**Background**

A pool-equipment brand that sells through garden centres and DIY chains wants a small cordless robot that vacuums the flat floor of a family pool. Its customers own above-ground and small sunken pools, clean them weekly, and won't pay for a large mains-fed machine. The product is cheap for its kind, so cost weighs heavily. Sales fall in a short season, and a leaking unit comes back as a full refund.

**Goals**

- Clean a flat floor of up to 35 m² on one charge, finding its own way back from the walls.
- Run for one hour at a rated input of 26.6 W.
- Let the owner empty and rinse it without tools.
- Let the owner fetch it from the bottom without entering the water.

**Constraints**

- Volume: 50,000 a year.
- Body at most 350 mm across and 190 mm high, loose accessories aside; dry mass at most 3.2 kg.
- Depth to 3 m (0.3 bar), protection IP68.
- Chlorinated or salted water up to 32 °C, fine sand, and storage in the sun.
- It must stay on the floor and upright while working.
- Lifted full of water, it must bear 70 N where a hand holds it and 85 N where it is hauled up.
- It charges from the brand's existing lithium charger, 8.4 V and 1.5 A.

We have moulding, die-casting, sheet-metal, machining and electronics assembly in house, and regular suppliers for forgings, extrusions, rubber, springs, tubes, castings, motors, bearings and batteries.

---

**What an hour on the floor asks for**

The charger fixes two lithium cells in series, 7.4 V. At 26.6 W the current is 26.6 / 7.4 = 3.6 A. Four 18650 cells of 2.0 Ah, two by two, would hold 7.4 × 4.0 = 29.6 Wh, or 1.1 hours when new, but only 0.9 hours once worn to 80%. I take 2.5 Ah cells of the same size, which hold 7.4 × 5.0 = 37 Wh, or 1.4 hours when new.

Three loads shape the rest. At 3 m, 0.3 bar presses on everything dry. Out of the water, the flooded robot hangs on its grip or its line. On the floor, whatever drives it must not tip it.

**One pump, and no driven wheels**

Driven wheels would need gearmotors and more wet shaft seals beside the pump's. A vacuum already moves water, so I let its outlet push the robot. One sealed shaft then does both jobs.

Water enters two slots in the tray, drops its dirt, rises through a 150 µm screen, passes round a sealed central pod and leaves by a spout on top. The slots are 105 mm long and lie on opposite sides of the centre line, so together they sweep 210 mm. I expect 1.1 L/s. Through about 34 × 17 mm of open spout that is 1.9 m/s, and 1.1 kg/s × 1.9 m/s gives 2 N of thrust at most, since some water leaves by the louvres above.

The spout sits 156 mm above the floor. If the nose is stopped at floor level, 2 N × 0.156 m = 0.3 N m tries to tip the robot over its leading roller, 131 mm from the centre. Under water the air-filled pod floats slightly and cancels much of the plastics' weight. Four stainless bars, Ø28.6 × 22 mm, weigh 3.8 N submerged and hold it down with 3.8 × 0.131 = 0.5 N m. While the head swings round, the nearest tipping line runs from roller to wheel, 96 mm from the centre, and leaves 3.8 × 0.096 = 0.36 N m.

**Turning back at the wall**

A steering motor would need another seal, and two outlets would need a valve. Instead the whole head turns on a plastic ball bearing, 40 × 52 × 7, between two stops half a turn apart. The impeller pumps either way, and its swirl drags the head along. The motor's direction therefore chooses the stop. I estimate 0.05 N m of drag, still to be tested.

One Ø82 wheel carries four magnets under a reed sensor, a pulse every 64 mm. When the pulses end, the controller reverses the pump.

Straight runs would repeat the same line. Each caster's roller stands 12 mm outboard of its stem, so the leading caster falls against a stop, at 1.5° or 5°. At 131 mm from the main axle this gives arcs of about 5 m or 1.5 m. The stops of the two casters don't mirror each other, so the way back differs from the way out. Each caster can rise 0.6 mm, so both main wheels keep bearing.

**Torque for the impeller**

The Ø57 impeller needs 0.114 N m at 1,280 rpm. The 545 can motor gives 0.024 N m at 6,400 rpm. A small, fast impeller directly on the motor would save the gears, but the seal lips would rub at 1.7 m/s on the Ø5 shaft instead of 0.34 m/s, in gritty water. I take a 5:1 stage, 12 teeth on 60 at module 0.6. It gives 0.12 N m before gear and seal losses, so nothing is spare, and the speed reached at 26.6 W is to be tested.

The pinion is brass. The acetal gear is moulded onto the stainless shaft. A 686 bearing locates the shaft, and a 684 floats by 0.3 mm. A zinc plate holds the motor and the lower bearing. Its spigot fits a bore that is cut in one set-up with the upper bearing's seat, which fixes the tooth mesh.

**Keeping the pod dry**

The pod and its battery cover are ABS with 3 mm walls. The roof, 50 mm in radius, sees about 0.75 × 0.03 × 50² / 3² = 6 MPa at 3 m, before local peaks. Outside pressure pushes the cover against the pod. A 2.5 mm silicone O-ring in a 1.95 mm groove seals the joint, squeezed by 22%. Two lip seals with grease between them close the shaft. Sand would wear plain stainless steel under the lips, so the shaft must be case-hardened at low temperature, which spares the steel's resistance to rust but adds a bought-in step. The model still has plain 316.

The pack stands against the wetted wall, with a shield between it and the motor. Some 26.6 − 15.3 = 11 W stays in the pod as heat. A 5 mm gap in the foam gasket lets water flood the tray's central tube, so it cools the cover and reaches the two water contacts.

**Opening, emptying and lifting**

Screws round the seam would need a tool, so four acetal clips join shell and tray. A flap in the top uncovers a handhold. A floating cord, knotted under a ribbed boss, ends in a hollow ring float; with 3.5 m of free length it reaches the surface from 3 m.

If two opposite clips carry the whole 85 N, each takes 43 N. The load acts 4.8 mm from the fillet at the hook's root. There the hook is 27 mm wide and, after draft, 1.07 mm thick on average, so it sees 43 × 4.8 / 5.2 = 40 MPa; acetal yields at about 65 MPa. But the cord pulls off centre, nearest one clip. Carrying all 85 N, that hook would see 78 MPa and yield, so each clip's true share must be worked out and the hook thickened to suit.

**Materials and tools at 50,000 a year**

At this volume, steel moulds pay for nearly every plastic piece. The shell is ASA, for the sun. Dome, head and tray are clear PC, so the owner sees dirt and jams. Clips, casters, wheel pins and the gear are acetal. The treads are moulded over the wheels, and inlet flaps, switch boot and port plug are pressed in silicone. Clip pockets, axle bores and the barred spout need slides in their tools; most other faces get draft. The shaft is turned and ground, and is to be sent out for hardening before the gear is moulded on; the pinion is hobbed and the ballast sawn from bar.

Motor, pack, switch, socket, bearings, seals, sensor, magnets, brushes, screws and the pole hook are bought.

**Wires**

Only the sensor's lead leaves the pod, through a grommet potted with resin. No wire crosses a moving joint. The board's five plugs all differ, so none can be swapped. A 5 A fuse and the switch stand in the battery line, and the controller cuts a jammed pump at 5.5 A.

**Assembly and service**

The tray gets ballast, inlet flaps, brushes, casters and wheels. The pod is built with bearings, shaft, seals, motor and board, plugged to the battery cover on the bench, shut and leak-tested. The shell takes strips, flap, dome, head bearing and the base of the head, then the shut pod from below. The impeller drops in from above, under the head cover. The screen is laid in, the upper body goes onto the tray and the clips snap in.

The owner opens the clips and rinses tray and screen. For a jammed pump, the trim pries off, five screws free the cover, and the impeller lifts off its shaft. The pod comes out without breaking its seal.

**Check against the brief**

- Size: met, 315 mm across the body, 322 mm diagonally over the wheels' corners, of 350 allowed, and 170 mm high, of 190.
- Dry mass: met, 2.85 kg of 3.2.
- One hour at 26.6 W: to be tested. A new pack holds 1.4 hours, and one worn to 80% still holds 0.8 × 7.4 × 5.0 / 26.6 = 1.1 hours, but in warm water the controller may slow the pump. The larger cells cost more, and the pack takes over 3.3 hours to charge.
- 35 m² on a charge: to be tested. One pass needs 35 / 0.21 = 167 m of travel; at an estimated 16 m/min the hour gives 960 m, but the pattern is partly random.
- Return from walls: to be tested.
- 3 m and IP68: to be tested on every pod. Sand will wear even a hardened seal track and the lips, and a long run in sandy water must show how long they last.
- Water at 32 °C: to be tested. The pod has no metal heat sink; the controller slows the pump at a pack temperature of 45 °C and stops it at 55 °C. If it slows within the hour, the pod needs a heat sink.
- Chlorine, salt and sun: to be tested. The ballast is 304 steel and relies on its glued caps; if they leak, it must be 316.
- Staying down and upright: 0.36 against 0.31 N m by sum at worst; to be tested, with heavier ballast if a wheel lifts.
- 70 N and 85 N lifts: to be tested on moulded shells, once the clip hooks are settled.
- Emptying without tools: not yet shown. Only four clips hold the tray, but the pull that frees each hook from its 0.65 mm bead must be worked out for the thickened hook and tried by hand, with a lower bead if it is too hard.
- Fetching from the bottom: met by cord and float near the edge. From the middle of a deep pool the float can lie out of arm's reach, and the owner needs a pole to hook it. A hook that fits a telescopic pool pole comes in the box, but for an owner without a pole the need is missed there. The brand has still to say whether its customers own such a pole or need one packed too, at extra cost. The model has neither hook nor pole.
- Charger: met for voltage, 2 × 4.2 = 8.4 V, and current, 1.5 A through a 3 A socket; the socket has still to be matched to its plug.
- Cost: not costed; parts, tools and hardening must be priced before release.

Two more points stay open. The room for dirt is at most 2.9 L, the ring between tray wall and tube, and wheel wells, caster bays and inlets take a good part of it; the remainder has to be calculated. The slits round clips, flap and wheel arches are unsealed, so some suction is lost there. The loss must be measured, and the slits sealed if sand stays behind.

design.py (build123d, millimetres) builds the pieces and their assembly, and ends with product, the parts list, where each made piece names the folder of its shop programs. Its other words: bodies: what moves as one, the first standing still; joins: how the copies of a body hold; joints: a tree, each at 0 in the pose drawn; after: joints that move first; holds_by: the pair that keeps a setting, or hand, or load; stops: copies that meet at the end of a range; couples: gears, screws, belts and cables; rolls: how it runs on the floor; cables: drawn only; order: each copy with the way it comes from, and how far; show: about six seconds of the product at work; comes_out: pulls right out; along: threaded on before the wire is fixed; limbs: a latch, tab or flap that bends as part of its piece; yearly: how many are made in a year; spec: the ratings, loads, sizes and flows of such a product; drives: what moves each axis. Part 1 of 3:

FILE: design.py
"""Cordless jet-driven pool floor robot. The main axle lies along X, and the robot travels along Y."""

import functools
import math

from build123d import *


# Common
DRAFT, RIB_DRAFT = 1, 0.6
WALL = 3
SCREW_D, PILOT_D, CLEAR_D, BOSS_D = 2.9, 2.4, 3.3, 6.6  # 2.9 thread-forming screws
SCREW_HEAD_D, SCREW_HEAD_H = 5.5, 2.4

# Shell
BODY_R, SEAM_Z = 157.5, 52
CREASE_R, CREASE_Z = 156.8, 93
STRIP_OUT, STRIP_IN = (150.8, 99.8), (144.8, 103.6)  # radius and height of the accent strip's edges
STRIP_T, STRIP_GAP, STRIP_PEG_D = 1.6, 2, 3
STRIP_PEG_ANGLES = (-38, -13, 13, 38)
GROOVE_R, GROOVE_Z = 112, 108
TOP_CROWN, TOP_INNER = (128, 106.3), (84, 110)
SHELL_IN_R = BODY_R - WALL
SHELL_ARCH_R = 46.5
CORD_R, CORD_ANGLE, CORD_D, CORD_HOLE_D = 127, 292, 3.5, 4.5
CORD_BOSS_D, CORD_BOSS_Z = 10, 98.5
DOME_SCREW_R, DOME_SCREW_ANGLE, DOME_PEG_ANGLE = 101, 0, 90
SCREEN_RIB_ANGLES = [quarter + a for quarter in (0, 180) for a in (24, 66, 90, 114, 156)]

# Clips: u is measured along the radius through a clip, v across it
CLIP_ANGLE, CLIP_W, CLIP_T = 45, 27, 2.4
CLIP_FACE_U, CLIP_BOTTOM_Z = 157, 26.5
CLIP_AXIS_U, CLIP_AXIS_Z = 151, 75.5
TRUNNION_D, TRUNNION_L = 3.8, 5
TRUNNION_SLIT, WINDOW_V, WINDOW_H = 1, 16.8, 3.2  # the split tip of a trunnion closes 0.25 a side in its window
DETENT_R, DETENT_NOSE_R, DETENT_ANGLE, DETENT_W, TONGUE_L, TONGUE_T = 3.1, 0.8, -130, 3, 13.5, 1.8  # holds the clip open
POCKET_W, POCKET_TOP_Z, POCKET_RIB_T = 27.8, 81.8, 2.1
POCKET_BACK_U = 152.2
CATCH_Z, CATCH_IN_U, CATCH_OUT_U, CATCH_BEAD, CATCH_LEAD, HOOK_T = 31, 149.3, 152.6, 0.65, 25, 1.2
CLIP_PANEL_U, CLIP_PANEL_W = 146, 50

# Top flap: u and v as for the clips
FLAP_ANGLE, FLAP_SPAN, FLAP_OUT_R, FLAP_T, FLAP_GAP = 315, 40.6, 141, 2, 0.4
FLAP_AXIS_U, FLAP_AXIS_Z, FLAP_STUB_D, FLAP_KNUCKLE_D = 116.6, 103.8, 3.2, 5.2
FLAP_LUG_V, FLAP_LUG_W, FLAP_NOTCH_U, FLAP_LEDGE_W, FLAP_SNAP = 41.2, 4, 121.6, 2, 0.2
FLAP_TAB_W, FLAP_TAB_H = 22, 4.5

# Dome
DOME_WALL, DECK_Z, NECK_R = 3, 140.5, 67
LOBES, LOBE_R, FOOT_R = 12, 83.5, 22
LOBE_CENTRE, LOBE_REACH, LOBE_RISE, LOBE_W = (52, 108), 47.5, 27, 31
DOME_BASE_R, DOME_FLANGE_R, DOME_BOTTOM_Z = 86, 107, 96
NECK_BOSS_R, NECK_BOSS_ANGLE, NECK_BOSS_D, NECK_BOSS_Z = 61.6, 30, 7.5, 118
RING_D, RING_OUT_D, RING_W, RING_Z = 40, 52, 7, 132  # ball bearing 6808
RETAINER_T, RETAINER_SCREW_R, RETAINER_SCREW_ANGLE = 2, 33.5, 60
CRUSH_RIBS, CRUSH_W, CRUSH_GRIP = 6, 1, 0.02  # they centre the rings of the plastic bearings without play
RIM_R, RIM_T, RIM_GAP, DECK_GAP = 24.5, 2, 0.4, 0.5  # labyrinth over the bearing
STOP_IN_R, STOP_OUT_R, STOP_T = 31, 43, 3

# Jet head: its spout lies along Y. A level is height, radius, and half width at the spout's root and tip
HEAD_TURN = -5
HEAD_WALL, SPOUT_ROOT_Y, SPOUT_TIP_Y, SPOUT_END_R = 2.2, 63, 88, 90.5
HEAD_RIM_Z, HEAD_FLOOR_Z, HEAD_JOINT_Z, HEAD_LEDGE_Z, HEAD_SHOULDER_Z, HEAD_TOP_Z = 143, 143.5, 158.2, 160.5, 163.5, 169
HEAD_FLOOR_T, SPOUT_STEP = 2.5, 0.6
HEAD_SKIRT = [(HEAD_RIM_Z, 60, 32, 26), (145, 59.8, 31.8, 25.8), (146.5, 58.4, 30.8, 25.2)]
HEAD_CROWN = [(HEAD_SHOULDER_Z, 54.6, 28.6, 23.6), (166.8, 50.8, 25, 22), (HEAD_TOP_Z, 44.4, 19.3, 18.9)]
VOLUTE = (44.7, 19.6, 19.2)
DISH_R, HUB_R, HEIGHT = 27.5, 14, 170
MOUTH_W, MOUTH_BARS_Z, BAR_T = 34, (152.7, 160), 1.8
LOUVRE_RS, LOUVRE_W = (73, 78.5, 84), 2
HEAD_SCREW_R, HEAD_SCREW_ANGLES, SPOUT_SCREW = 49.4, (205, 270, 335), (25, 54)
TRIM_PEG_R, TRIM_PEG_ANGLES, TRIM_PEG_D, TRIM_BARB_W = 48.8, (35, 145, 220, 320), 3, 1.4
TRIM_BARB, TRIM_BARB_ANGLE = 0.35, 35
TRIM_LEDGE_ANGLES, TRIM_LEDGE_SPAN, TRIM_LEDGE_Z = (2, 178, 238, 302), 42, 166.3
PRY_ANGLES, PRY_W, PRY_H = (230, 310), 10, 1.8
EYE_D, COLLAR_T, COLLAR_BEAD, COLLAR_WEDGE = 35.6, 1.5, 0.6, 30

# Impeller and pump shaft
IMPELLER_D, VANE_ANGLES, VANE_T = 57, (5, 65, 185, 245), 2
PADDLE_Y, PADDLE_ROOT_X, PADDLE_TIP_X = -18, 3, 30
IMPELLER_Z, IMPELLER_RING_T, IMPELLER_DISC_Z, IMPELLER_DISC_T = 147.5, 1.8, 159.5, 2
IMPELLER_EYE_D, IMPELLER_HUB_D, IMPELLER_TOP_Z = 36, 10, 165.5
IMPELLER_HOLE_R, IMPELLER_HOLE_D = 16, 2.5
SHAFT_Z, SHAFT_L, SHAFT_D = 107.5, 58, 5
SHAFT_COLLAR_D, SHAFT_TAPER_L, SHAFT_TRACK_L, SHAFT_CHAMFER, SHAFT_STEP_D = 7.5, 1.5, 28, 0.4, 5.2
SHAFT_FLAT_L, SHAFT_FLAT, GEAR_FLAT_L, GEAR_FLAT = 15, 1.5, 5.2, 2.8

# Gear stage, 5 to 1, in a greased chamber under the pod's roof
MODULE, PINION_TEETH, GEAR_TEETH, SHIFT, BACKLASH = 0.6, 12, 60, 0.35, 0.12
GEAR_Z, GEAR_W, GEAR_WEB_T, GEAR_HUB_D, GEAR_NOSE_D, GEAR_NOSE_H = 112, 4.2, 2, 12, 10.5, 1.5
PINION_Z, PINION_L, PINION_BORE_D, PINION_CHAMFER = 111.5, 8, 3.155, 0.3
LOWER_D, LOWER_OUT_D, LOWER_W, LOWER_RING_D, LOWER_FLOAT = 4, 9, 4, 5.6, 0.3  # ball bearing 684, free to float in its pocket
UPPER_D, UPPER_OUT_D, UPPER_W, UPPER_RING_D, UPPER_Z = 6, 13, 5, 8.2, 118.5  # ball bearing 686, which locates the shaft
JOURNAL_FIT = 0.005  # both journals are ground to k5
PLATE_Z, PLATE_T, PLATE_R, PLATE_SPIGOT_D, PLATE_SPIGOT_H = 106.5, 3, 35, 62, 2
PLATE_SCREW_R, PLATE_SCREW_ANGLES = 36.2, (25, 115, 245, 335)
MOTOR_X = -MODULE * (PINION_TEETH + GEAR_TEETH) / 2

# Motor pod and battery cover
POD_WALL, POD_TOP_Z, POD_R, POD_JOINT_Z, POD_FLANGE_R = 3, 120, 53, 96, 68
POD_FLANGE_T, COVER_FLANGE_T = 3.2, 4
TOWER_D, TOWER_WELL_D, TOWER_RIM_H = 11, 6.8, 2.5
COVER_SCREW_R, COVER_SCREW_ANGLE = 62, 0
COVER_Z, COVER_R, COVER_STEP_R = 13, 46.6, 53.5
DOWEL_D, DOWEL_L, DOWEL_ANGLES = 4, 5.5, (15, 165)  # the cover fits the pod one way only
GASKET_T, GASKET_SQUEEZE, GASKET_VENT_W = 5, 1.6, 5
SEAL_RING_BORE, SEAL_RING_CORD, SEAL_GROOVE_W, SEAL_GROOVE_H = 106, 2.5, 3.3, 1.95
MOTOR_D, MOTOR_L, MOTOR_PILOT_D, MOTOR_PILOT_L = 36, 50, 13, 4.5  # 545 can motor
MOTOR_SHAFT_D, MOTOR_SHAFT_L, MOTOR_HOLES, MOTOR_TAG_R = 3.175, 13.5, 25, 14
SEAL_D, SEAL_W, SEAL_Z, SEALS = 10, 4, 125.5, 2  # lip seals 5 x 10 x 4 with grease between them
GROMMET_X, GROMMET_D, GROMMET_FLANGE_T, SENSOR_LEAD_D = 40.5, 10, 1.2, 2.4  # the lead's plug passes the grommet's hole
POTTING_D, POTTING_H, CUP_Z = 13.2, 4.8, 126.5
POD_ROOF_Z, COVER_FLOOR_Z = POD_TOP_Z - POD_WALL, COVER_Z + POD_WALL

# Electrics
BOARD_R, BOARD_SLOT_R, BOARD_T, BOARD_Z = 48, 22, 1.6, 101
BOARD_SCREW_R, BOARD_SCREW_ANGLE, BOARD_NOTCH_W = 42, 45, 9
VH, XH = (3.96, 4.1, 8.5, 10, 16, 1.7), (2.5, 4.9, 5.8, 7, 10, 1)  # JST: pitch, width beyond the outer poles, depth, height of header and of plug, hole
SOCKETS = {"battery": (VH, 3, 12, 37), "switch": (VH, 4, -14, 31), "motor": (VH, 2, 14, -29), "charge": (XH, 4, -18, -31), "wheel": (XH, 2, 3, -39)}  # series, poles, place: no two are alike
CELL_D, PACK_L, PACK_X, PACK_Z = 18.6, 69, 23, 16.6  # four upright 18650 cells in a sleeve, across the cover from the motor
SHIELD_T, SHIELD_Z = 2.8, 82
STRAP_X, STRAP_W, STRAP_T, STRAP_FOOT_Z, STRAP_SCREW_Y = 25, 10, 2.2, 24, 26.5
SWITCH_Y, SWITCH_SCREW_X, SWITCH_Z, SWITCH_PLATE_T = -31, 14.5, 22.6, 2
BOOT_BORE_D, BOOT_FLANGE_D, BOOT_FLANGE_T, BOOT_SEAT_H = 15, 18.4, 2, 1.6
PORT_Y, PORT_TURN, PORT_D, PORT_FLANGE_T, PORT_MOUTH, PORT_PIN_Y = 31, 220, 10, 1.5, (4.6, 7.4), 1.8
PLUG_T, TETHER_L, TETHER_STUD_D, TETHER_STUD_H, TETHER_WASHER_D = 2, 21, 5, 1.6, 9
CONTACT_X, CONTACT_Y = -32, 16
SENSOR_X, SENSOR_Z, SENSOR_H, SENSOR_SCREW_Y, SENSOR_EAR_T = 131, 89, 5.5, 8.5, 2.5

# Tray
TRAY_Z, TRAY_R, TRAY_CREASE, TRAY_RIM_R = 9, 147, (152, 29), 156.3
LIP_R, LIP_Z = SHELL_IN_R - 0.4, 58
TUBE_IN_R, TUBE_OUT_R, TUBE_Z, TUBE_OPENING_D = 47.7, 51.2, 67, 85
KEY_R, KEY_T, KEY_Z = 40, 3, 24  # turned half round, the body stands 11 too high for its clips
WELL_R, WELL_X = 44, 125
TOWER_X, TOWER_W = 117.6, 14
INLET_L, INLET_W, INLET_X, INLET_Y, INLET_Z, INLET_WALL = 105, 20, 52.5, 70.5, 28, 2.4
INLET_LEDGE, INLET_PEG_XS, INLET_PEG_D, INLET_FLAP_T, INLET_HINGE_T = 7, (-40, 0, 40), 3, 1.2, 0.7
BRUSH_T, BRUSH_SPINE_H, BRUSH_Z, BRUSH_TUFTS, TUFT_D, TUFT_SPLAY = 2.5, 5, 1.5, 14, 1.3, 18
WEIGHT_X, WEIGHT_Y, WEIGHT_CAP_D = 46.5, 112, 33
WEIGHT_D, WEIGHT_L = 28.575, 22  # 1 1/8 inch bar under the four caps beside the casters; it sinks the air-filled pod
SCREEN_T, SCREEN_RIM, SCREEN_SPOKE_W, SCREEN_RIB_T, SCREEN_RIB_H, MESH_T = 2.6, 9, 7, 1.8, 3.5, 0.3
MESH_INSET, MESH_HOLE_R = 3.5, TUBE_OUT_R + 4
FLOOR_Z = TRAY_Z + WALL
BRUSH_OFFSET = INLET_W / 2 + INLET_WALL + BRUSH_T / 2

# Wheels
WHEEL_D, WHEEL_W, WHEEL_X, WHEEL_FACE_D, WHEEL_RIM_R = 82, 29, 127.5, 68, 37
TREAD_NOTCHES, NOTCH_W, NOTCH_R = 30, 4.2, 39
CAP_D, CAP_T, PIN_TIP_D, PIN_BARB = 31, 2.4, 8.8, 0.6
BEARING_D, BEARING_OUT_D, BEARING_W, BEARING_SPAN = 10, 22, 6, 19  # ball bearing 6900
MAGNET_D, MAGNET_T, MAGNET_R, MAGNETS = 10, 10, 25.5, 4  # epoxy-coated, north and south outward in turn
AXLE_Z = WHEEL_D / 2

# Casters
CASTER_Y, TRAIL, ROLLER_D, ROLLER_W, CASTER_AXLE_D = 119, 12, 28, 9, 3
FORK_W, FORK_GAP, FORK_TOP_Z, TAIL_L, TAIL_H = 16, 10.6, 31.8, 23, 7
STEM_D, STEM_BARB, BUSH_D, BUSH_L, BUSH_FLANGE_D, BUSH_FLANGE_T = 8.5, 0.55, 13.5, 18, 17, 2
STEM_SLIT_W, STEM_SLIT_L, STEM_BARB_W, BUSH_BARB, BUSH_TONGUE_W, BUSH_TONGUE_L, BUSH_BOSS_H = 3, 14, 3.4, 0.6, 4, 12, 13
CASTER_LIFT = 0.6  # each caster can rise so far, so that both main wheels always bear
BAY_W, BAY_Y, BAY_Z, BAY_FLARE_Y, BAY_FLARE_R = 46, 92, 35, 144, 18
# The leading caster falls against a stop and steers an arc of 5 or 1.5 m radius. No stop mirrors one of the other caster, so no way back is the way out
SWIVEL, TAIL_STOP_T, TAIL_STOP_L, TAIL_STOP_AT = (-1.5, 5), 3, 8, 17

# Float
FLOAT_D, FLOAT_SECTION, FLOAT_EYE_D, FLOAT_EYE_HOLE_D, FLOAT_EYE_AT = 94, 8.5, 28, 13, 28.5
FLOAT_WALL, FLOAT_RIB_ANGLES = 1.6, (-60, -10, 40)
FLOAT_AT, FLOAT_HEADING, FLOAT_LEAN, FLOAT_ROLL = (75, -157), 6.5, 9.5, 20
KNOT_D = 9
CORD_RUN = [(50, -125, 111), (51, -141, 106), (53, -154, 99)]  # from the shell to the float's knot
CORD_BIGHT = [(48, -158, 96), (37, -157, 94), (32, -157, 85), (38, -157, 79), (49, -157, 84), (57, -156.5, 87)]
CORD_TAIL = [(61, -173, 88), (58, -173, 80), (59, -172, 66), (66, -171, 41), (70, -170, 12)]

ADD, CUT, KEEP = Mode.ADD, Mode.SUBTRACT, Mode.INTERSECT


def polar(r, angle):
    return r * math.cos(math.radians(angle)), r * math.sin(math.radians(angle))


def lean(height, draft=DRAFT):
    """How far a drafted face moves over a height."""
    return abs(height) * math.tan(math.radians(draft))


def between(a, b, part):
    """The profile that lies that part of the way from profile a to profile b."""
    return [tuple(p + (q - p) * part for p, q in zip(one, other)) for one, other in zip(a, b)]


def outline(*corners, plane=Plane.XY):
    """A closed sketch through corners (x, y) or (x, y, radius)."""
    points = [c[:2] for c in corners]
    if sum(a[0] * b[1] - a[1] * b[0] for a, b in zip(points, points[1:] + points[:1])) < 0:
        points.reverse()
    with BuildSketch(plane) as sketch:
        Polygon(*points, align=None)
        for x, y, *radius in corners:
            if radius and radius[0]:
                fillet(sketch.vertices().sort_by_distance((x, y, 0))[0], radius[0])
    return sketch.sketch


def spun(*corners, arc=360):
    """A body of revolution about Z from corners (r, z); a part of a turn lies evenly about +X."""
    with BuildPart() as body:
        revolve(outline(*corners, plane=Plane.XZ.rotated((0, 0, -arc / 2 if arc < 360 else 7))), Axis.Z, arc)
    return body.part


def post(d, z0, z1, mode=ADD, draft=RIB_DRAFT):
    """A round boss or cored hole at each current location: d across at z0, tapering toward z1."""
    base = Plane((0, 0, z0), z_dir=(0, 0, z1 - z0))
    height = abs(z1 - z0)
    add(Solid.make_cone(d / 2, d / 2 - lean(height, draft), height, base) if draft else Solid.make_cylinder(d / 2, height, base), mode=mode)


def bore(d, z0, z1):
    """A short hole through a wall, without draft."""
    post(d, z0, z1, CUT, draft=0)


def seat(d, z0, z1, mode=CUT, draft=RIB_DRAFT):
    """A drafted seat or spigot from z0 toward z1, that is d across in its middle."""
    post(d + lean(z1 - z0, draft), z0, z1, mode, draft)


def pilot(z0, z1):
    """A cored hole for a thread-forming screw, with its lead-in at z0."""
    seat(PILOT_D, z0, z1)
    post(CLEAR_D, z0, z0 + math.copysign(0.5, z1 - z0), CUT, draft=45)


def slab(x0, x1, y0, y1, z0, z1, r=0, draft=RIB_DRAFT):
    """A rectangular body of the given size at z0, tapering toward z1."""
    with BuildPart() as body:
        extrude(outline((x0, y0, r), (x1, y0, r), (x1, y1, r), (x0, y1, r), plane=Plane.XY.offset(z0)), z1 - z0, taper=draft)
    return body.part


def pad(*sizes, mode=ADD, **shape):
    """A rib, pad or pocket at each current location."""
    add(slab(*sizes, **shape), mode=mode)


def rib(thickness, *corners):
    """A rib in the XZ plane that hangs from above: that thick at its top, and thinner downward."""
    xs, zs = zip(*corners)
    with BuildPart() as body:
        extrude(outline(*corners, plane=Plane.XZ), thickness, both=True)
        pad(min(xs) - 2, max(xs) + 2, -thickness / 2, thickness / 2, max(zs) + 0.1, min(zs) - 0.1, mode=KEEP)
    return body.part


def rod(d, start, end, mode=ADD):
    """A plain round between two points, at each current location."""
    way = Vector(end) - Vector(start)
    add(Solid.make_cylinder(d / 2, way.length, Plane(start, z_dir=way)), mode=mode)


def arch(r, x0, x1):
    """A wheel arch from x0 to x1: round about the main axle, with drafted sides down to below the floor."""
    side, flare = polar(r, DRAFT), lean(AXLE_Z + 5)
    with BuildPart() as body:
        with BuildSketch(Plane.YZ.offset(x0)):
            with BuildLine():
                ThreePointArc((side[0], AXLE_Z + side[1]), (0, AXLE_Z + r), (-side[0], AXLE_Z + side[1]))
                Polyline((-side[0], AXLE_Z + side[1]), (-side[0] - flare, -5), (side[0] + flare, -5), (side[0], AXLE_Z + side[1]))
            make_face()
        extrude(amount=x1 - x0, dir=(1, 0, 0))
    return body.part


# ---------------------------------------------------------------- shell, strips, flap and clips

def top_z(r):
    """Height of the shell's top face at a radius."""
    knots = [TOP_INNER, (GROOVE_R, GROOVE_Z), TOP_CROWN, STRIP_IN, STRIP_OUT]
    (r0, z0), (r1, z1) = next((a, b) for a, b in zip(knots, knots[1:]) if r <= b[0])
    return z0 + (z1 - z0) * (r - r0) / (r1 - r0)


def crown(drop=0):
    """The shell's gently curved top, lowered by drop, as profile corners from the outside in."""
    return [(TOP_CROWN[0], TOP_CROWN[1] - drop, 260), (GROOVE_R, GROOVE_Z - drop), (TOP_INNER[0], TOP_INNER[1] - drop), (0, TOP_INNER[1] - drop)]


SHELL_OUTSIDE = [(0, SEAM_Z), (BODY_R, SEAM_Z), (CREASE_R, CREASE_Z, 2), STRIP_OUT, STRIP_IN, *crown()]
SHELL_INSIDE = [(0, SEAM_Z), (SHELL_IN_R, SEAM_Z), (CREASE_R - WALL, CREASE_Z - 1.4, 2), (STRIP_OUT[0] - 1.2, STRIP_OUT[1] - 3.4), (STRIP_IN[0] - 1.4, STRIP_IN[1] - 3.2), *crown(WALL)]
STRIP_R, STRIP_Z = [(a + b) / 2 for a, b in zip(STRIP_OUT, STRIP_IN)]
STRIP_SPAN = 90 - math.degrees(STRIP_GAP / STRIP_R)
FLAP_LEDGE_Z = top_z(FLAP_OUT_R - 2) - FLAP_T - 0.3
FLAP_OPENING_Z = FLAP_AXIS_Z - 3.1
DOME_PEG = polar(DOME_SCREW_R, DOME_PEG_ANGLE)
SILL_Z = CLIP_AXIS_Z - TRUNNION_D / 2 - 0.55


def strip_body(play, lift):
    """A quarter of the accent ring; with play and lift, its channel in the shell."""
    (r1, z1), (r0, z0) = STRIP_OUT, STRIP_IN
    r0, r1 = r0 + 0.15 - play, r1 - 0.15 + play
    slope = (z1 - z0) / (STRIP_OUT[0] - STRIP_IN[0])
    z0, z1 = [STRIP_Z + slope * (r - STRIP_R) for r in (r0, r1)]
    return spun((r0, z0 - STRIP_T), (r1, z1 - STRIP_T), (r1, z1 + lift), (r0, z0 + lift), arc=STRIP_SPAN + math.degrees(2 * play / STRIP_R))


def flap_plan(inset, z):
    """The flap's opening about +X, drawn in by inset."""
    tip = inset / math.sin(math.radians(FLAP_SPAN / 2))
    x, y = polar(2 * FLAP_OUT_R, FLAP_SPAN / 2)
    with BuildSketch(Plane.XY.offset(z)) as plan:
        Circle(FLAP_OUT_R - inset)
        Circle(GROOVE_R + inset, mode=CUT)
        Polygon((tip, 0), (tip + x, -y), (tip + x, y), align=None, mode=KEEP)
    return plan.sketch


@functools.cache
def flap_opening(inset, z0, z1):
    with BuildPart() as body:
        extrude(flap_plan(inset, z0), z1 - z0)
    return body.part


@functools.cache
def clip_pocket():
    """The pocket of one clip with its trunnion slots, open toward +X."""
    half, slot, far = POCKET_W / 2, TRUNNION_D / 2 + 0.15, BODY_R + 16
    tip, back, under = CLIP_W / 2 + TRUNNION_L + 0.3, POCKET_BACK_U - 0.6, SILL_Z - TONGUE_T
    with BuildPart() as room:
        for u, z0 in ((CLIP_FACE_U - CLIP_T - 0.3, SEAM_Z - 4), (back, SILL_Z)):
            extrude(outline((-half, z0), (half, z0), (half, POCKET_TOP_Z), (-half, POCKET_TOP_Z), plane=Plane.YZ.offset(u)), far - u, taper=-DRAFT if u > POCKET_BACK_U else 0)
        for side in (1, -1):
            rod(2 * slot, (CLIP_AXIS_U, side * (half - 0.1), CLIP_AXIS_Z), (CLIP_AXIS_U, side * WINDOW_V, CLIP_AXIS_Z))
            pad(CLIP_AXIS_U, far, *sorted((side * (half - 0.1), side * WINDOW_V)), CLIP_AXIS_Z - slot, CLIP_AXIS_Z + slot, draft=0)
            funnel = [(back - 0.6, WINDOW_H / 2), (back + 1.2, WINDOW_H / 2), (back + 3.6, slot), (far, slot)]  # the trunnion's tip snaps through it and then lies behind the wall
            corners = [(u, CLIP_AXIS_Z + h) for u, h in funnel] + [(u, CLIP_AXIS_Z - h) for u, h in reversed(funnel)]
            extrude(outline(*corners, plane=Plane.XZ.offset(-side * WINDOW_V)), tip - WINDOW_V, dir=(0, side, 0))
        pad(back - 0.6, far, DETENT_W / 2 - TONGUE_L, DETENT_W / 2 + 1.1, under - 1.1, under, draft=0)  # these slots free a tongue in the sill
        pad(back - 0.6, far, DETENT_W / 2, DETENT_W / 2 + 1.1, under, SILL_Z + 0.1, draft=0)
    return room.part


@functools.cache
def shell_body():
    """The shell as it stands on the robot."""
    half, roof = POCKET_W / 2, STRIP_OUT[1] - 2.6
    with BuildPart() as shell:
        add(spun(*SHELL_OUTSIDE))
        add(spun(*SHELL_INSIDE), mode=CUT)
        with PolarLocations(0, 4, CLIP_ANGLE):  # the wall steps in behind each clip, between two ribs
            add(spun((POCKET_BACK_U + 0.6, SEAM_Z), (SHELL_IN_R + 0.8, SEAM_Z), (SHELL_IN_R + 0.6, CREASE_Z), (POCKET_BACK_U + 0.15, CREASE_Z + 2.5), arc=20) & slab(140, 170, -half - 6.2, half + 6.2, CREASE_Z + 3, SEAM_Z - 1, draft=DRAFT))
            pad(POCKET_BACK_U - 0.4, SHELL_IN_R, -half - 1, half + 1, CLIP_AXIS_Z - 2, SEAM_Z)
            for side in (1, -1):
                add(Pos(0, side * (half + POCKET_RIB_T / 2)) * rib(2.4, (POCKET_BACK_U, 63), (147, 71), (146.4, roof + 2.3), (149.4, roof), (153.4, 92), (153.4, 63)))
                pad(CLIP_AXIS_U - 3, POCKET_BACK_U + 0.1, *sorted((side * (WINDOW_V - 0.2), side * (half + 8))), SEAM_Z, CLIP_AXIS_Z + 2.5, mode=CUT)  # room for the trunnion's tip
            add(clip_pocket(), mode=CUT)
        with PolarLocations(0, 2):
            add(arch(SHELL_ARCH_R, WELL_X, BODY_R + 5), mode=CUT)
        with PolarLocations(LOBE_R, LOBES, 180 / LOBES):  # a wall round the opening seats on the dome's flange, so that the pump draws through the inlets
            post(2 * FOOT_R + 5, GROOVE_Z - 0.5, DOME_BOTTOM_Z + DOME_WALL)
        post(2 * DOME_BASE_R + 2.6, DOME_BOTTOM_Z + 2, 112, CUT)  # scalloped opening for the dome
        with PolarLocations(LOBE_R, LOBES, 180 / LOBES):
            post(2 * FOOT_R + 1.1, DOME_BOTTOM_Z + 2, 112, CUT)
        add(spun((GROOVE_R - 0.7, GROOVE_Z + 0.3), (GROOVE_R - 0.55, GROOVE_Z - 0.45), (GROOVE_R + 0.2, GROOVE_Z - 0.45), (GROOVE_R + 0.35, GROOVE_Z + 0.3)), mode=CUT)
        with PolarLocations(0, 4):
            add(strip_body(0.1, 1), mode=CUT)
            with Locations(*[polar(STRIP_R, a) for a in STRIP_PEG_ANGLES]):
                bore(STRIP_PEG_D, STRIP_Z + 2, STRIP_Z - 5.5)
        with Locations(Rot(0, 0, FLAP_ANGLE)):
            add(flap_opening(0, FLAP_OPENING_Z, 112), mode=CUT)
            add(spun((GROOVE_R - 1.2, FLAP_OPENING_Z), (GROOVE_R + 1, FLAP_OPENING_Z), (GROOVE_R + 1, GROOVE_Z - 1.4), (GROOVE_R - 1.2, GROOVE_Z - 1.4), arc=FLAP_SPAN), mode=CUT)  # room for the flap's tail
            ledge = FLAP_OUT_R - FLAP_LEDGE_W
            add(spun((ledge, FLAP_LEDGE_Z), (FLAP_OUT_R + 1.5, FLAP_LEDGE_Z), (FLAP_OUT_R + 1.5, FLAP_LEDGE_Z - 1.8), (ledge, FLAP_LEDGE_Z - 1.8, 0.8), arc=FLAP_SPAN + 1))
            for side in (1, -1):  # a knuckle and a stub at each side leave the opening free for a hand
                rod(FLAP_KNUCKLE_D, (FLAP_AXIS_U, side * (FLAP_LUG_V + 0.25), FLAP_AXIS_Z), (FLAP_AXIS_U, side * (FLAP_LUG_V + 5), FLAP_AXIS_Z))
                rod(FLAP_STUB_D, (FLAP_AXIS_U, side * (FLAP_LUG_V + 1), FLAP_AXIS_Z), (FLAP_AXIS_U, side * (FLAP_LUG_V - FLAP_LUG_W + 0.3), FLAP_AXIS_Z))
        with Locations(Rot(0, 0, CORD_ANGLE)):  # a rib carries the cord's pull to both walls
            inner, low = DOME_FLANGE_R - 2.7, DOME_BOTTOM_Z + DOME_WALL + 0.3
            add(rib(2.2, (inner, top_z(inner) - 2), (inner, low), (CORD_R + 5, low), (SHELL_IN_R + 0.5, CREASE_Z - 5), (SHELL_IN_R + 0.5, CREASE_Z), (STRIP_OUT[0] - 1.4, roof), (STRIP_IN[0] - 1.4, STRIP_IN[1] - 2.4),
                    (CORD_R, top_z(CORD_R) - 2)))
        with Locations(polar(CORD_R, CORD_ANGLE)):
            post(CORD_BOSS_D, top_z(CORD_R) - 2, CORD_BOSS_Z)
            post(CORD_HOLE_D, 110, CORD_BOSS_Z, CUT, draft=-RIB_DRAFT)
        with PolarLocations(DOME_SCREW_R, 6, DOME_SCREW_ANGLE):  # bosses for the dome
            post(BOSS_D, top_z(DOME_SCREW_R) - 2, DOME_BOTTOM_Z + DOME_WALL)
            pilot(DOME_BOTTOM_Z + DOME_WALL, top_z(DOME_SCREW_R) - 2)
        with Locations(DOME_PEG):  # a peg clocks the dome, and so the jet's stops, to the wheels
            seat(DOWEL_D, top_z(DOME_SCREW_R) - 2, DOME_BOTTOM_Z - 0.5, ADD)
            post(DOWEL_D - 0.15, DOME_BOTTOM_Z - 0.5, DOME_BOTTOM_Z - 1.5, draft=30)
        with Locations((SENSOR_X, SENSOR_SCREW_Y), (SENSOR_X, -SENSOR_SCREW_Y)):  # bosses for the wheel sensor
            post(BOSS_D, top_z(SENSOR_X) - 2, SENSOR_Z + SENSOR_H)
            pilot(SENSOR_Z + SENSOR_H, top_z(SENSOR_X) - 2.4)
        with Locations(*[Rot(0, 0, a) for a in SCREEN_RIB_ANGLES]):  # ribs that hold the screen down
            add(rib(2.2, (LIP_R - 4.5, LIP_Z + SCREEN_T), (SHELL_IN_R + 1, LIP_Z + SCREEN_T), (SHELL_IN_R + 0.5, CREASE_Z), (LIP_R - 5, roof)))
    return shell.part


@functools.cache
def make_shell():
    """Built with its clip pockets on the axes, as it lies in its mould."""
    with BuildPart() as shell:
        with Locations(Rot(0, 0, -CLIP_ANGLE)):
            add(shell_body())
    return shell.part


@functools.cache
def make_accent_strip():
    with BuildPart() as strip:
        add(strip_body(0, 0.1))
        with Locations(*[polar(STRIP_R, a) for a in STRIP_PEG_ANGLES]):  # pegs that place it for gluing
            post(STRIP_PEG_D - 0.25, STRIP_Z, STRIP_Z - 4.5, draft=0)
            post(STRIP_PEG_D - 0.25, STRIP_Z - 4.5, STRIP_Z - 5, draft=40)
        add(spun((STRIP_IN[0], STRIP_IN[1] + 0.1), (STRIP_OUT[0], STRIP_OUT[1] + 0.1), (STRIP_OUT[0], GROOVE_Z), (STRIP_IN[0], GROOVE_Z), arc=100), mode=CUT)
    return strip.part


FLAP_EYE_D = FLAP_STUB_D + 0.3


@functools.cache
def make_top_flap():
    """It opens past upright, and leaves 23 between itself and the shell's edge for the fingers."""
    edge, tail, tip_z = FLAP_OUT_R - FLAP_GAP, GROOVE_R + FLAP_GAP, FLAP_AXIS_Z - 3
    with BuildPart() as flap:
        add(spun((0, 90), (STRIP_IN[0], 90), STRIP_IN, *crown()))
        add(spun((0, 80), (STRIP_IN[0] + 1, 80), (STRIP_IN[0] + 1, STRIP_IN[1] - FLAP_T - 0.16), *crown(FLAP_T)), mode=CUT)
        add(flap_opening(FLAP_GAP, 90, 112), mode=KEEP)
        add(spun((tail - 1, GROOVE_Z - 2), (tail + 2, GROOVE_Z + 1), (tail - 1, GROOVE_Z + 1), arc=FLAP_SPAN + 4), mode=CUT)  # the tail's bevel dips under the shell's edge
        add(spun((edge - 2, FLAP_LEDGE_Z), (edge - 0.2, FLAP_LEDGE_Z), (edge - 0.2, FLAP_LEDGE_Z + 1), (edge - 2, FLAP_LEDGE_Z + 1), arc=FLAP_SPAN - 2))  # sealing land
        tab_z = top_z(edge)
        add(spun((edge - 3.6, tab_z - 0.5), (edge - 0.5, tab_z - 0.5), (edge - 0.7, tab_z + FLAP_TAB_H, 1), (edge - 3.2, tab_z + FLAP_TAB_H, 1), arc=math.degrees(FLAP_TAB_W / edge)))  # lifting tab
        throat = FLAP_STUB_D / 2 - FLAP_SNAP
        for side in (1, -1):  # forked lugs snap down onto the shell's stubs, and bear sideways when the flap is open
            near, far = side * (FLAP_LUG_V - FLAP_LUG_W), side * FLAP_LUG_V
            pad(FLAP_AXIS_U - 3.7, FLAP_AXIS_U + 3.7, *sorted((near, far + side)), top_z(FLAP_AXIS_U) - 2, tip_z)
            pad(GROOVE_R - 5, FLAP_NOTCH_U, *sorted((far, far + side * 8)), tip_z, GROOVE_Z + 1, mode=CUT, draft=0)  # a notch in the edge lets it swing past the knuckle
            rod(FLAP_EYE_D, (FLAP_AXIS_U, near, FLAP_AXIS_Z), (FLAP_AXIS_U, far, FLAP_AXIS_Z), CUT)
            mouth = [(throat, FLAP_AXIS_Z), (throat, tip_z + 1.4), (throat + 0.6, tip_z)]
            extrude(outline(*[(FLAP_AXIS_U + u, z) for u, z in mouth], *[(FLAP_AXIS_U - u, z) for u, z in reversed(mouth)], plane=Plane.XZ.offset(-far)), FLAP_LUG_W, dir=(0, -side, 0), mode=CUT)
    return flap.part


@functools.cache
def make_clip():
    """Built about its hinge, which lies along Y."""
    out, r = CLIP_FACE_U - CLIP_AXIS_U, TRUNNION_D / 2 + 0.2
    inner, foot, catch = out - CLIP_T, CLIP_BOTTOM_Z - CLIP_AXIS_Z, CATCH_Z - CLIP_AXIS_Z
    bead = CATCH_IN_U - CLIP_AXIS_U - 0.05
    with BuildPart() as clip:
        side = outline((out, foot, 0.8), (out, out, out - 0.2), (-r, out, 1), (-r, -r, r - 0.1), (r, -r, r - 0.1), (r, inner, 0.5), (inner, inner, 0.8), (inner, catch, 0.5),
                       (bead, catch), (bead - 1.2, catch + CATCH_BEAD), (bead - 1.4, catch + CATCH_BEAD), (bead - 2.5, catch - 0.25), (bead - 2.5, catch - HOOK_T), (inner, catch - HOOK_T, 0.5), (inner, foot, 0.8), plane=Plane.XZ)
        extrude(side, CLIP_W / 2, both=True, taper=0.55)
        barrel = r - 0.1
        apex = (DETENT_R - DETENT_NOSE_R) / (1 - DETENT_NOSE_R / barrel)
        spread = math.degrees(math.acos(barrel / apex))
        lobe = outline(polar(barrel, DETENT_ANGLE - spread), (*polar(apex, DETENT_ANGLE), DETENT_NOSE_R), polar(barrel, DETENT_ANGLE + spread), (0, 0), plane=Plane.XZ)
        extrude(lobe, DETENT_W / 2, both=True)  # it clicks over the tongue in the shell's sill
        with Locations(Rot(90, 0, 0), Rot(-90, 0, 0)):  # split trunnions: they go in with the clip shut, and can't give when it is open
            post(TRUNNION_D, CLIP_W / 2, CLIP_W / 2 + TRUNNION_L - 0.4)
            post(TRUNNION_D - 2 * lean(TRUNNION_L - 0.4, RIB_DRAFT), CLIP_W / 2 + TRUNNION_L - 0.4, CLIP_W / 2 + TRUNNION_L, draft=45)
            pad(-r, r, -TRUNNION_SLIT / 2 - 0.06, TRUNNION_SLIT / 2 + 0.06, CLIP_W / 2 + TRUNNION_L, CLIP_W / 2, mode=CUT)
    return clip.part


# ---------------------------------------------------------------- dome

def lobe_section(angle, inset):
    """A level slice of a lobe, at an angle up its quarter-elliptic back."""
    rise = math.sin(math.radians(angle))
    z = LOBE_CENTRE[1] + (LOBE_RISE - inset) * rise
    tip = LOBE_CENTRE[0] + (LOBE_REACH - inset) * math.cos(math.radians(angle))
    half, back = LOBE_W / 2 - inset - 1.5 * rise - 3 * rise ** 5, NECK_R - 8.5 - 7 * rise ** 4
    nose = (LOBE_W / 2 + 0.5 - inset) * (1 - 0.68 * rise ** 5)
    with BuildSketch(Plane.XY.offset(z)) as section:
        with BuildLine():
            Polyline((tip - nose, half), (back, half), (back, -half), (tip - nose, -half))
            Bezier((tip - nose, -half), (tip - 0.45 * nose, -half), (tip, -0.55 * half), (tip, 0))
            Bezier((tip, 0), (tip, 0.55 * half), (tip - 0.45 * nose, half), (tip - nose, half))
        make_face()
    return section.sketch


@functools.cache
def dome_body(inset):
    """The dome as one solid: its outside, or with inset its inside."""
    low = DOME_BOTTOM_Z - inset
    with BuildPart() as lobe:
        loft([lobe_section(angle, inset) for angle in (0, 14, 28, 42, 55, 67, 78)])
        with Locations((LOBE_R, 0)):
            add(spun((0, low), (FOOT_R + 0.2 - inset, low), (FOOT_R - inset, 111 - 0.6 * inset, 1.2), (12 - inset / 2, 116.5 - inset), (0, 116.5 - inset)))
    with BuildPart() as dome:
        add(spun((0, low), (DOME_BASE_R + 0.2 - inset, low), (DOME_BASE_R - inset, 110.2 - inset), (76.5 - 0.55 * inset, 113 - 0.95 * inset), (NECK_R + 0.5 - inset, 126 - 0.3 * inset, 6 + inset),
                 (NECK_R - inset, DECK_Z - inset, 3.6 - inset), (0, DECK_Z - inset)))
        with PolarLocations(0, LOBES, 180 / LOBES):
            add(lobe.part)
    return dome.part


RIM_H = HEAD_FLOOR_Z - DECK_Z - DECK_GAP
POD_KEY = Rot(0, 0, NECK_BOSS_ANGLE) * Pos(NECK_BOSS_R, 0)


def crush_rib(r, way, mouth=RING_Z, floor=RING_Z + RING_W):
    """A rib on +X that bears on a bearing's ring at r, outward (1) or inward (-1), with a lead-in at the seat's mouth."""
    root, crest, inward = r - way * 0.6, r + way * CRUSH_GRIP, math.copysign(1, floor - mouth)
    with BuildPart() as body:
        extrude(outline((root, mouth + 0.6 * inward), (crest, mouth + 2.2 * inward), (crest, floor), (root, floor), plane=Plane.XZ), CRUSH_W / 2, both=True)
    return body.part


@functools.cache
def make_dome():
    under = DECK_Z - DOME_WALL
    with BuildPart() as dome:
        add(dome_body(0))
        post(2 * DOME_FLANGE_R, DOME_BOTTOM_Z, DOME_BOTTOM_Z + DOME_WALL, draft=DRAFT)
        add(dome_body(DOME_WALL), mode=CUT)
        with PolarLocations(DOME_SCREW_R, 6, DOME_SCREW_ANGLE):
            bore(CLEAR_D, DOME_BOTTOM_Z, DOME_BOTTOM_Z + DOME_WALL)
        with Locations(DOME_PEG):
            bore(DOWEL_D + 0.2, DOME_BOTTOM_Z, DOME_BOTTOM_Z + DOME_WALL)
        with PolarLocations(NECK_BOSS_R, 6, NECK_BOSS_ANGLE):
            post(NECK_BOSS_D, under + 0.5, NECK_BOSS_Z)
            pilot(NECK_BOSS_Z, under - 0.5)
        with Locations(POD_KEY):  # this fin fits the notch in one of the pod's towers
            pad(-TOWER_D / 2 - 0.5, -2.5, -1.1, 1.1, under + 0.5, NECK_BOSS_Z)
        post(RING_OUT_D + 5, under + 0.5, RING_Z)  # seat of the head's bearing
        with PolarLocations(RETAINER_SCREW_R, 3, RETAINER_SCREW_ANGLE):
            post(BOSS_D, under + 0.5, RING_Z)
            pad(-6, -2, -0.9, 0.9, under + 0.5, RING_Z)
            pilot(RING_Z, DECK_Z - 1.6)
        seat(RING_OUT_D + 0.3, RING_Z, RING_Z + RING_W)
        post(RING_OUT_D + 1.1, RING_Z, RING_Z + 0.5, CUT, draft=45)
        with PolarLocations(0, CRUSH_RIBS, 30):
            add(crush_rib(RING_OUT_D / 2, -1))
        post(2 * (RIM_R + RIM_T), DECK_Z, DECK_Z + RIM_H, draft=0)  # with the head's skirt it keeps grit off the balls
        post(2 * RIM_R, RING_Z + RING_W, DECK_Z + RIM_H, CUT, draft=-DRAFT)
        for way in (1, -1):  # the head's lug meets these stops half a turn apart
            pad(-1.5 * STOP_T, -STOP_T / 2, *sorted((way * STOP_IN_R, way * STOP_OUT_R)), DECK_Z, DECK_Z + RIM_H, draft=0)
    return dome.part


@functools.cache
def make_bearing_retainer():
    with BuildPart() as ring:
        with BuildSketch():
            Circle(RING_OUT_D / 2 + 4)
            with PolarLocations(RETAINER_SCREW_R - 2.5, 3, RETAINER_SCREW_ANGLE):
                SlotCenterToCenter(5, 8)
            Circle(RIM_R, mode=CUT)  # it bears on the outer ring only, and what silt passes the labyrinth washes out below
            with PolarLocations(RETAINER_SCREW_R, 3, RETAINER_SCREW_ANGLE):
                Circle(CLEAR_D / 2, mode=CUT)
        extrude(amount=RETAINER_T)
    return ring.part


# ---------------------------------------------------------------- jet head

def keyhole(z, r, root, tip):
    """The head's plan at a height: a circle that blends into the spout."""
    along = Vector(tip - root, SPOUT_TIP_Y - SPOUT_ROOT_Y).normalized()
    start, out = Vector(root, SPOUT_ROOT_Y), Vector(along.Y, -along.X)
    blend = (start.length ** 2 - r * r) / (2 * (r - start.dot(out)))
    touch, end = (start + out * blend) * (r / (r + blend)), start + along * ((SPOUT_END_R + 4 - SPOUT_ROOT_Y) / along.Y)
    left = lambda p: Vector(-p.X, p.Y)
    with BuildSketch(Plane.XY.offset(z)) as plan:
        with BuildLine():
            Polyline(start, end, left(end), left(start))
            RadiusArc(left(start), left(touch), blend)
            ThreePointArc(left(touch), (0, -r), touch)
            RadiusArc(touch, start, blend)
        make_face()
    return plan.sketch


def head_body(*levels):
    with BuildPart() as body:
        loft([keyhole(*level) for level in levels], ruled=True)
    return body.part


def volute(z0, z1, inset=0):
    """The pump chamber with its spout, drafted from z0 toward z1."""
    return head_body((z0, *[size - inset for size in VOLUTE]), (z1, *[size - inset - lean(z1 - z0) for size in VOLUTE]))


HEAD_SCREWS = [polar(HEAD_SCREW_R, a) for a in HEAD_SCREW_ANGLES] + [(side * SPOUT_SCREW[0], SPOUT_SCREW[1]) for side in (1, -1)]
TRIM_PEGS = [polar(TRIM_PEG_R, a) for a in TRIM_PEG_ANGLES]
HEAD_BED_Z = HEAD_FLOOR_Z + HEAD_FLOOR_T
COLLAR_R, COLLAR_Z, COLLAR_HOOK_Z = EYE_D / 2 - 0.15, RING_Z - RETAINER_T, HEAD_BED_Z - 2.2
COLLAR_NECK_R = COLLAR_R - lean(COLLAR_HOOK_Z - RING_Z, RIB_DRAFT)


def wedge(out):
    """A corner on the slope on which the collar's hooks draw the bearing's inner ring up against the head."""
    return COLLAR_NECK_R + out, COLLAR_HOOK_Z + lean(out, COLLAR_WEDGE)


@functools.cache
def make_head_base():
    with BuildPart() as base:
        add(volute(HEAD_BED_Z - 0.5, HEAD_TOP_Z - 4.5))
        add(volute(HEAD_TOP_Z, HEAD_BED_Z - 1, HEAD_WALL - 0.1), mode=CUT)
        pad(-60, 60, -60, SPOUT_ROOT_Y + 3.5, HEAD_JOINT_Z, HEAD_TOP_Z, mode=CUT, draft=-DRAFT)  # the walls stay high only in the spout
        add(head_body((HEAD_FLOOR_Z, 55.4, 28, 22.4), (HEAD_BED_Z, 55.3, 27.9, 22.3)))
        post(2 * (SPOUT_END_R - 2.9), HEAD_FLOOR_Z, HEAD_TOP_Z, KEEP, draft=DRAFT)
        for x, y in HEAD_SCREWS:
            with Locations(Pos(x, y) * Rot(0, 0, math.degrees(math.atan2(y if y < 0 else 0, x)))):
                post(BOSS_D - 0.2, HEAD_BED_Z - 0.5, HEAD_JOINT_Z)
                pad(-5.6, -2, -0.9, 0.9, HEAD_BED_Z - 0.5, HEAD_JOINT_Z - 1)
                pilot(HEAD_JOINT_Z, HEAD_BED_Z)
        post(RING_D + 3, HEAD_FLOOR_Z, RING_Z + RING_W)  # shoulder and spigot for the bearing
        seat(RING_D - 0.3, RING_Z + RING_W, RING_Z + 0.5, ADD)
        post(RING_D - 0.3 - lean(RING_W - 0.5, RIB_DRAFT), RING_Z + 0.5, RING_Z, draft=40)
        with PolarLocations(0, CRUSH_RIBS):
            add(crush_rib(RING_D / 2, 1))
        post(EYE_D, RING_Z, HEAD_BED_Z, CUT)
        add(spun((0, COLLAR_HOOK_Z + 0.03), *[(r, z + 0.03) for r, z in (wedge(0), wedge(1.3))], (wedge(1.3)[0], HEAD_BED_Z), (0, HEAD_BED_Z)), mode=CUT)  # ledge for the collar's hooks
        skirt = RIM_R + RIM_T + RIM_GAP  # it laps over the dome's rim
        add(spun((skirt, HEAD_FLOOR_Z), (skirt, HEAD_FLOOR_Z - RIM_H + 0.4), (skirt + 0.4, HEAD_FLOOR_Z - RIM_H), (skirt + RIM_T, HEAD_FLOOR_Z - RIM_H), (skirt + RIM_T, HEAD_FLOOR_Z)))
        pad(-STOP_T / 2, STOP_T / 2, STOP_IN_R, STOP_OUT_R, HEAD_FLOOR_Z, HEAD_FLOOR_Z - RIM_H, draft=0)  # the lug that meets the dome's stops
    return base.part

def collar_bore():
    r = COLLAR_R - COLLAR_T
    return spun((0, COLLAR_Z), (r + 0.8, COLLAR_Z), (r, COLLAR_Z + 0.8), (r - lean(HEAD_BED_Z - COLLAR_Z, RIB_DRAFT), HEAD_BED_Z), (0, HEAD_BED_Z))


@functools.cache
def make_head_collar():  # snaps into the eye from below and holds the head in its bearing
    r, (crest, crest_z) = COLLAR_R, wedge(0.15 + COLLAR_BEAD)
    with BuildPart() as collar:
        add(spun((0, COLLAR_Z), (RING_D / 2 + 1.5, COLLAR_Z), (RING_D / 2 + 1.5, RING_Z), (r, RING_Z + 0.03), wedge(0), (crest, crest_z), (crest, crest_z + 0.3), (COLLAR_NECK_R - 0.3, HEAD_BED_Z), (0, HEAD_BED_Z)))
        add(collar_bore(), mode=CUT)
        with PolarLocations(r - 1, 8):
            pad(-3, 3, -1, 1, HEAD_BED_Z + 1, RING_Z + 2, mode=CUT, draft=DRAFT)
    return collar.part


@functools.cache
def head_room():
    """The inside of the head cover."""
    roof = HEAD_TOP_Z - HEAD_WALL
    under_ledge = (HEAD_JOINT_Z, 53.6, 27.1, 21.9)
    with BuildPart() as spout:
        add(head_body(under_ledge, (162.6, 52.6, 26.6, 21.5), (roof, 47, 21.8, 19.4)))
        pad(-40, 40, SPOUT_ROOT_Y + HEAD_WALL, 110, HEAD_JOINT_Z, HEAD_TOP_Z, mode=KEEP, draft=DRAFT)
    with BuildPart() as room:
        add(head_body((HEAD_RIM_Z - 1, 57.6, 29.8, 23.8), (146.5, 56.2, 28.6, 23), under_ledge))
        add(spout.part)
        add(volute(HEAD_JOINT_Z - 1, roof, HEAD_WALL))
        post(2 * (SPOUT_END_R - HEAD_WALL), HEAD_RIM_Z - 1, HEAD_TOP_Z, KEEP, draft=DRAFT)
        add(spun((DISH_R + 1.5, roof + 0.1), (DISH_R + 0.4, roof - 0.6), (HUB_R + 0.5, roof - 3.6), (HUB_R - HEAD_WALL, roof - 3.6), (HUB_R - HEAD_WALL - 0.1, roof + 0.1)), mode=CUT)
        add(spun((IMPELLER_HUB_D / 2 + 0.5, roof - 1), (HUB_R - HEAD_WALL - 0.3, roof - 1), (HUB_R - HEAD_WALL - 0.4, roof + 0.5), (IMPELLER_HUB_D / 2 + 0.6, roof + 0.9)))
    return room.part


@functools.cache
def spout_mouth(beyond=1):
    """The three windows between the bars at the spout's end."""
    edges = [HEAD_RIM_Z - 2, *[z + way * BAR_T / 2 for z in MOUTH_BARS_Z for way in (-1, 1)], HEAD_TOP_Z - HEAD_WALL - 0.2]
    with BuildPart() as mouth:
        for z0, z1 in zip(edges[::2], edges[1::2]):
            window = outline((-MOUTH_W / 2, z0), (MOUTH_W / 2, z0), (MOUTH_W / 2, z1), (-MOUTH_W / 2, z1), plane=Plane.XZ.offset(-SPOUT_END_R - 0.5))
            extrude(window, 6, taper=DRAFT)
        pad(-MOUTH_W / 2 - 2, MOUTH_W / 2 + 2, SPOUT_END_R + 0.5, SPOUT_END_R + 0.5 + beyond, edges[0] - 1, edges[-1] + 2, draft=0)
    return mouth.part


@functools.cache
def make_head_cover():
    with BuildPart() as channel:  # the channel that holds the screws, under the trim
        add(head_body((HEAD_LEDGE_Z, 52.6, 26.8, 22), (HEAD_SHOULDER_Z + 0.5, 52.7, 26.9, 22.1)))
        pad(-70, 70, -70, 100, HEAD_SHOULDER_Z, HEIGHT + 1, draft=0)
        pad(-80, 80, -80, SPOUT_ROOT_Y - 0.4, HEAD_LEDGE_Z - 1, HEIGHT + 2, mode=KEEP, draft=-DRAFT)
        add(volute(HEAD_LEDGE_Z - 1, HEIGHT + 2), mode=CUT)
    with BuildPart() as cover:
        add(head_body(*HEAD_SKIRT, *HEAD_CROWN))
        add(head_body(*[(z, r, root + SPOUT_STEP, tip + SPOUT_STEP) for z, r, root, tip in HEAD_SKIRT + HEAD_CROWN]) & slab(-50, 50, SPOUT_ROOT_Y + 0.1, 110, HEAD_RIM_Z, HEIGHT))  # the spout stands proud of the skirt
        add(channel.part, mode=CUT)
        with Locations(*[Rot(0, 0, a) for a in TRIM_LEDGE_ANGLES]):  # ledges under the trim's inner edge
            r = VOLUTE[0]
            add(spun((r - 1, HEAD_LEDGE_Z - 0.5), (r + 0.9, HEAD_LEDGE_Z - 0.5), (r + 0.8, TRIM_LEDGE_Z), (r - 1, TRIM_LEDGE_Z), arc=TRIM_LEDGE_SPAN))
        with Locations(*[Rot(0, 0, a) for a in PRY_ANGLES]):  # a fingernail lifts the trim here
            pad(HEAD_SCREW_R, 70, -PRY_W / 2, PRY_W / 2, HEAD_SHOULDER_Z + 0.5, HEAD_SHOULDER_Z - PRY_H, mode=CUT, draft=DRAFT)
        post(2 * SPOUT_END_R, HEAD_RIM_Z, HEIGHT, KEEP, draft=DRAFT)
        add(spun((0, HEIGHT + 1), (DISH_R, HEIGHT + 1), (DISH_R - 0.3, HEAD_TOP_Z - 0.9), (HUB_R + 1, HEAD_TOP_Z - 3.6), (0, HEAD_TOP_Z - 3.6)), mode=CUT)
        add(spun((0, HEAD_TOP_Z - 4), (HUB_R, HEAD_TOP_Z - 4), (HUB_R - 0.2, HEIGHT - 0.5, 1.2), (5, HEIGHT), (0, HEIGHT)))
        add(head_room(), mode=CUT)
        add(spout_mouth(), mode=CUT)
        for r in LOUVRE_RS:
            with Locations(Rot(0, 0, 90)):
                add(spun((r - LOUVRE_W / 2, HEAD_TOP_Z - 3), (r + LOUVRE_W / 2, HEAD_TOP_Z - 3), (r + LOUVRE_W / 2, HEIGHT), (r - LOUVRE_W / 2, HEIGHT), arc=2 * math.degrees(math.asin((MOUTH_W / 2 - 1) / r))), mode=CUT)
        with Locations(*HEAD_SCREWS):
            bore(CLEAR_D, HEAD_JOINT_Z, HEAD_LEDGE_Z)
        with Locations(*[(x - math.copysign(0.3, x), y) for x, y in TRIM_PEGS]):
            bore(TRIM_PEG_D + 0.8, HEAD_JOINT_Z, HEAD_LEDGE_Z)
    return cover.part


@functools.cache
def trim_room():
    return head_body((HEAD_SHOULDER_Z - 0.2, 52.6, 26.8, 22), (165.3, 49.8, 24.1, 21), (167.1, 44.2, 19.1, 18.7))


@functools.cache
def make_head_trim():
    with BuildPart() as trim:
        add(head_body(HEAD_CROWN[0], (HEAD_SHOULDER_Z + 1, *[size - 0.05 for size in HEAD_CROWN[0][1:]]), *HEAD_CROWN[1:]))
        add(trim_room(), mode=CUT)
        add(volute(HEAD_JOINT_Z, HEIGHT, -0.25), mode=CUT)
        pad(-60, 60, SPOUT_ROOT_Y - 0.6, 110, HEAD_SHOULDER_Z - 1, HEIGHT, mode=CUT, draft=-DRAFT)
        with Locations(*TRIM_PEGS):
            post(TRIM_PEG_D + 1.2, HEAD_SHOULDER_Z + 2.7, HEAD_LEDGE_Z, draft=DRAFT)
            post(TRIM_PEG_D, HEAD_LEDGE_Z, HEAD_JOINT_Z - 2.4)
        with Locations(*[Pos(x, y, HEAD_JOINT_Z) * Rot(0, 0, 180 * (x < 0)) for x, y in TRIM_PEGS]):  # a barb on each peg, ramped both ways
            edge, crest = TRIM_PEG_D / 2 + 0.1, TRIM_PEG_D / 2 + 0.1 + TRIM_BARB
            rise = 1 / math.tan(math.radians(TRIM_BARB_ANGLE))
            barb = outline((0, 0.4 * rise), (edge - 0.4, 0.4 * rise), (crest, -TRIM_BARB * rise), (crest, -0.9), (1.1, -2.4), (0, -2.4), plane=Plane.XZ)
            add(extrude(barb, TRIM_BARB_W / 2, both=True, mode=Mode.PRIVATE))
    return trim.part


# ---------------------------------------------------------------- impeller and shaft

VANE_Z = IMPELLER_Z + IMPELLER_RING_T
HUB_Z = SHAFT_Z + SHAFT_L - SHAFT_FLAT_L
VANE_PEG_R, VANE_PEG_D = 23.5, 1.5
VANE_PEGS = [polar(VANE_PEG_R, a) for a in VANE_ANGLES] + [(way * math.sqrt(VANE_PEG_R ** 2 - PADDLE_Y ** 2), way * PADDLE_Y) for way in (1, -1)]
SHOULDER_AT, TAPER_AT = UPPER_Z - SHAFT_Z, UPPER_Z + UPPER_W - SHAFT_Z  # along the shaft


@functools.cache
def make_impeller():
    """It pumps whichever way it turns, and its swirl drags the head the same way, up to a stop."""
    disc_top = IMPELLER_DISC_Z + IMPELLER_DISC_T
    with BuildPart() as impeller:
        post(IMPELLER_D, IMPELLER_DISC_Z, disc_top, draft=DRAFT)
        post(IMPELLER_HUB_D, disc_top, IMPELLER_TOP_Z, draft=DRAFT)
        post(IMPELLER_HUB_D, IMPELLER_DISC_Z, HUB_Z, draft=DRAFT)
        with Locations(*[Rot(0, 0, a) for a in VANE_ANGLES]):
            pad(IMPELLER_EYE_D / 2 - 4, IMPELLER_D / 2 - 0.3, -VANE_T / 2, VANE_T / 2, IMPELLER_DISC_Z, VANE_Z)
        with PolarLocations(0, 2):  # two tangential paddles run on past the rim, and stir the water along the head's wall
            pad(PADDLE_ROOT_X, PADDLE_TIP_X, PADDLE_Y - VANE_T / 2, PADDLE_Y + VANE_T / 2, IMPELLER_DISC_Z, VANE_Z)
        with Locations(*VANE_PEGS):  # pegs that locate the ring for welding
            post(VANE_PEG_D, VANE_Z, IMPELLER_Z + 0.2, draft=0)
        with PolarLocations(IMPELLER_HOLE_R, 4, 45):
            bore(IMPELLER_HOLE_D, IMPELLER_DISC_Z, disc_top)
        with BuildSketch(Plane.XY.offset(IMPELLER_DISC_Z)):  # parallel D bore; it lifts off the shaft, and the head cover keeps it on
            Circle(SHAFT_D / 2 + 0.04)
            with Locations((SHAFT_FLAT + SHAFT_D / 2 + 0.04, 0)):
                Rectangle(SHAFT_D, SHAFT_D, mode=CUT)
        extrude(amount=IMPELLER_DISC_Z - HUB_Z, both=True, mode=CUT)
    return impeller.part


@functools.cache
def make_impeller_ring():
    with BuildPart() as ring:
        with BuildSketch():
            Circle(IMPELLER_D / 2)
            Circle(IMPELLER_EYE_D / 2, mode=CUT)
            with Locations(*VANE_PEGS):
                Circle(VANE_PEG_D / 2 + 0.05, mode=CUT)
        extrude(amount=IMPELLER_RING_T)
    return ring.part
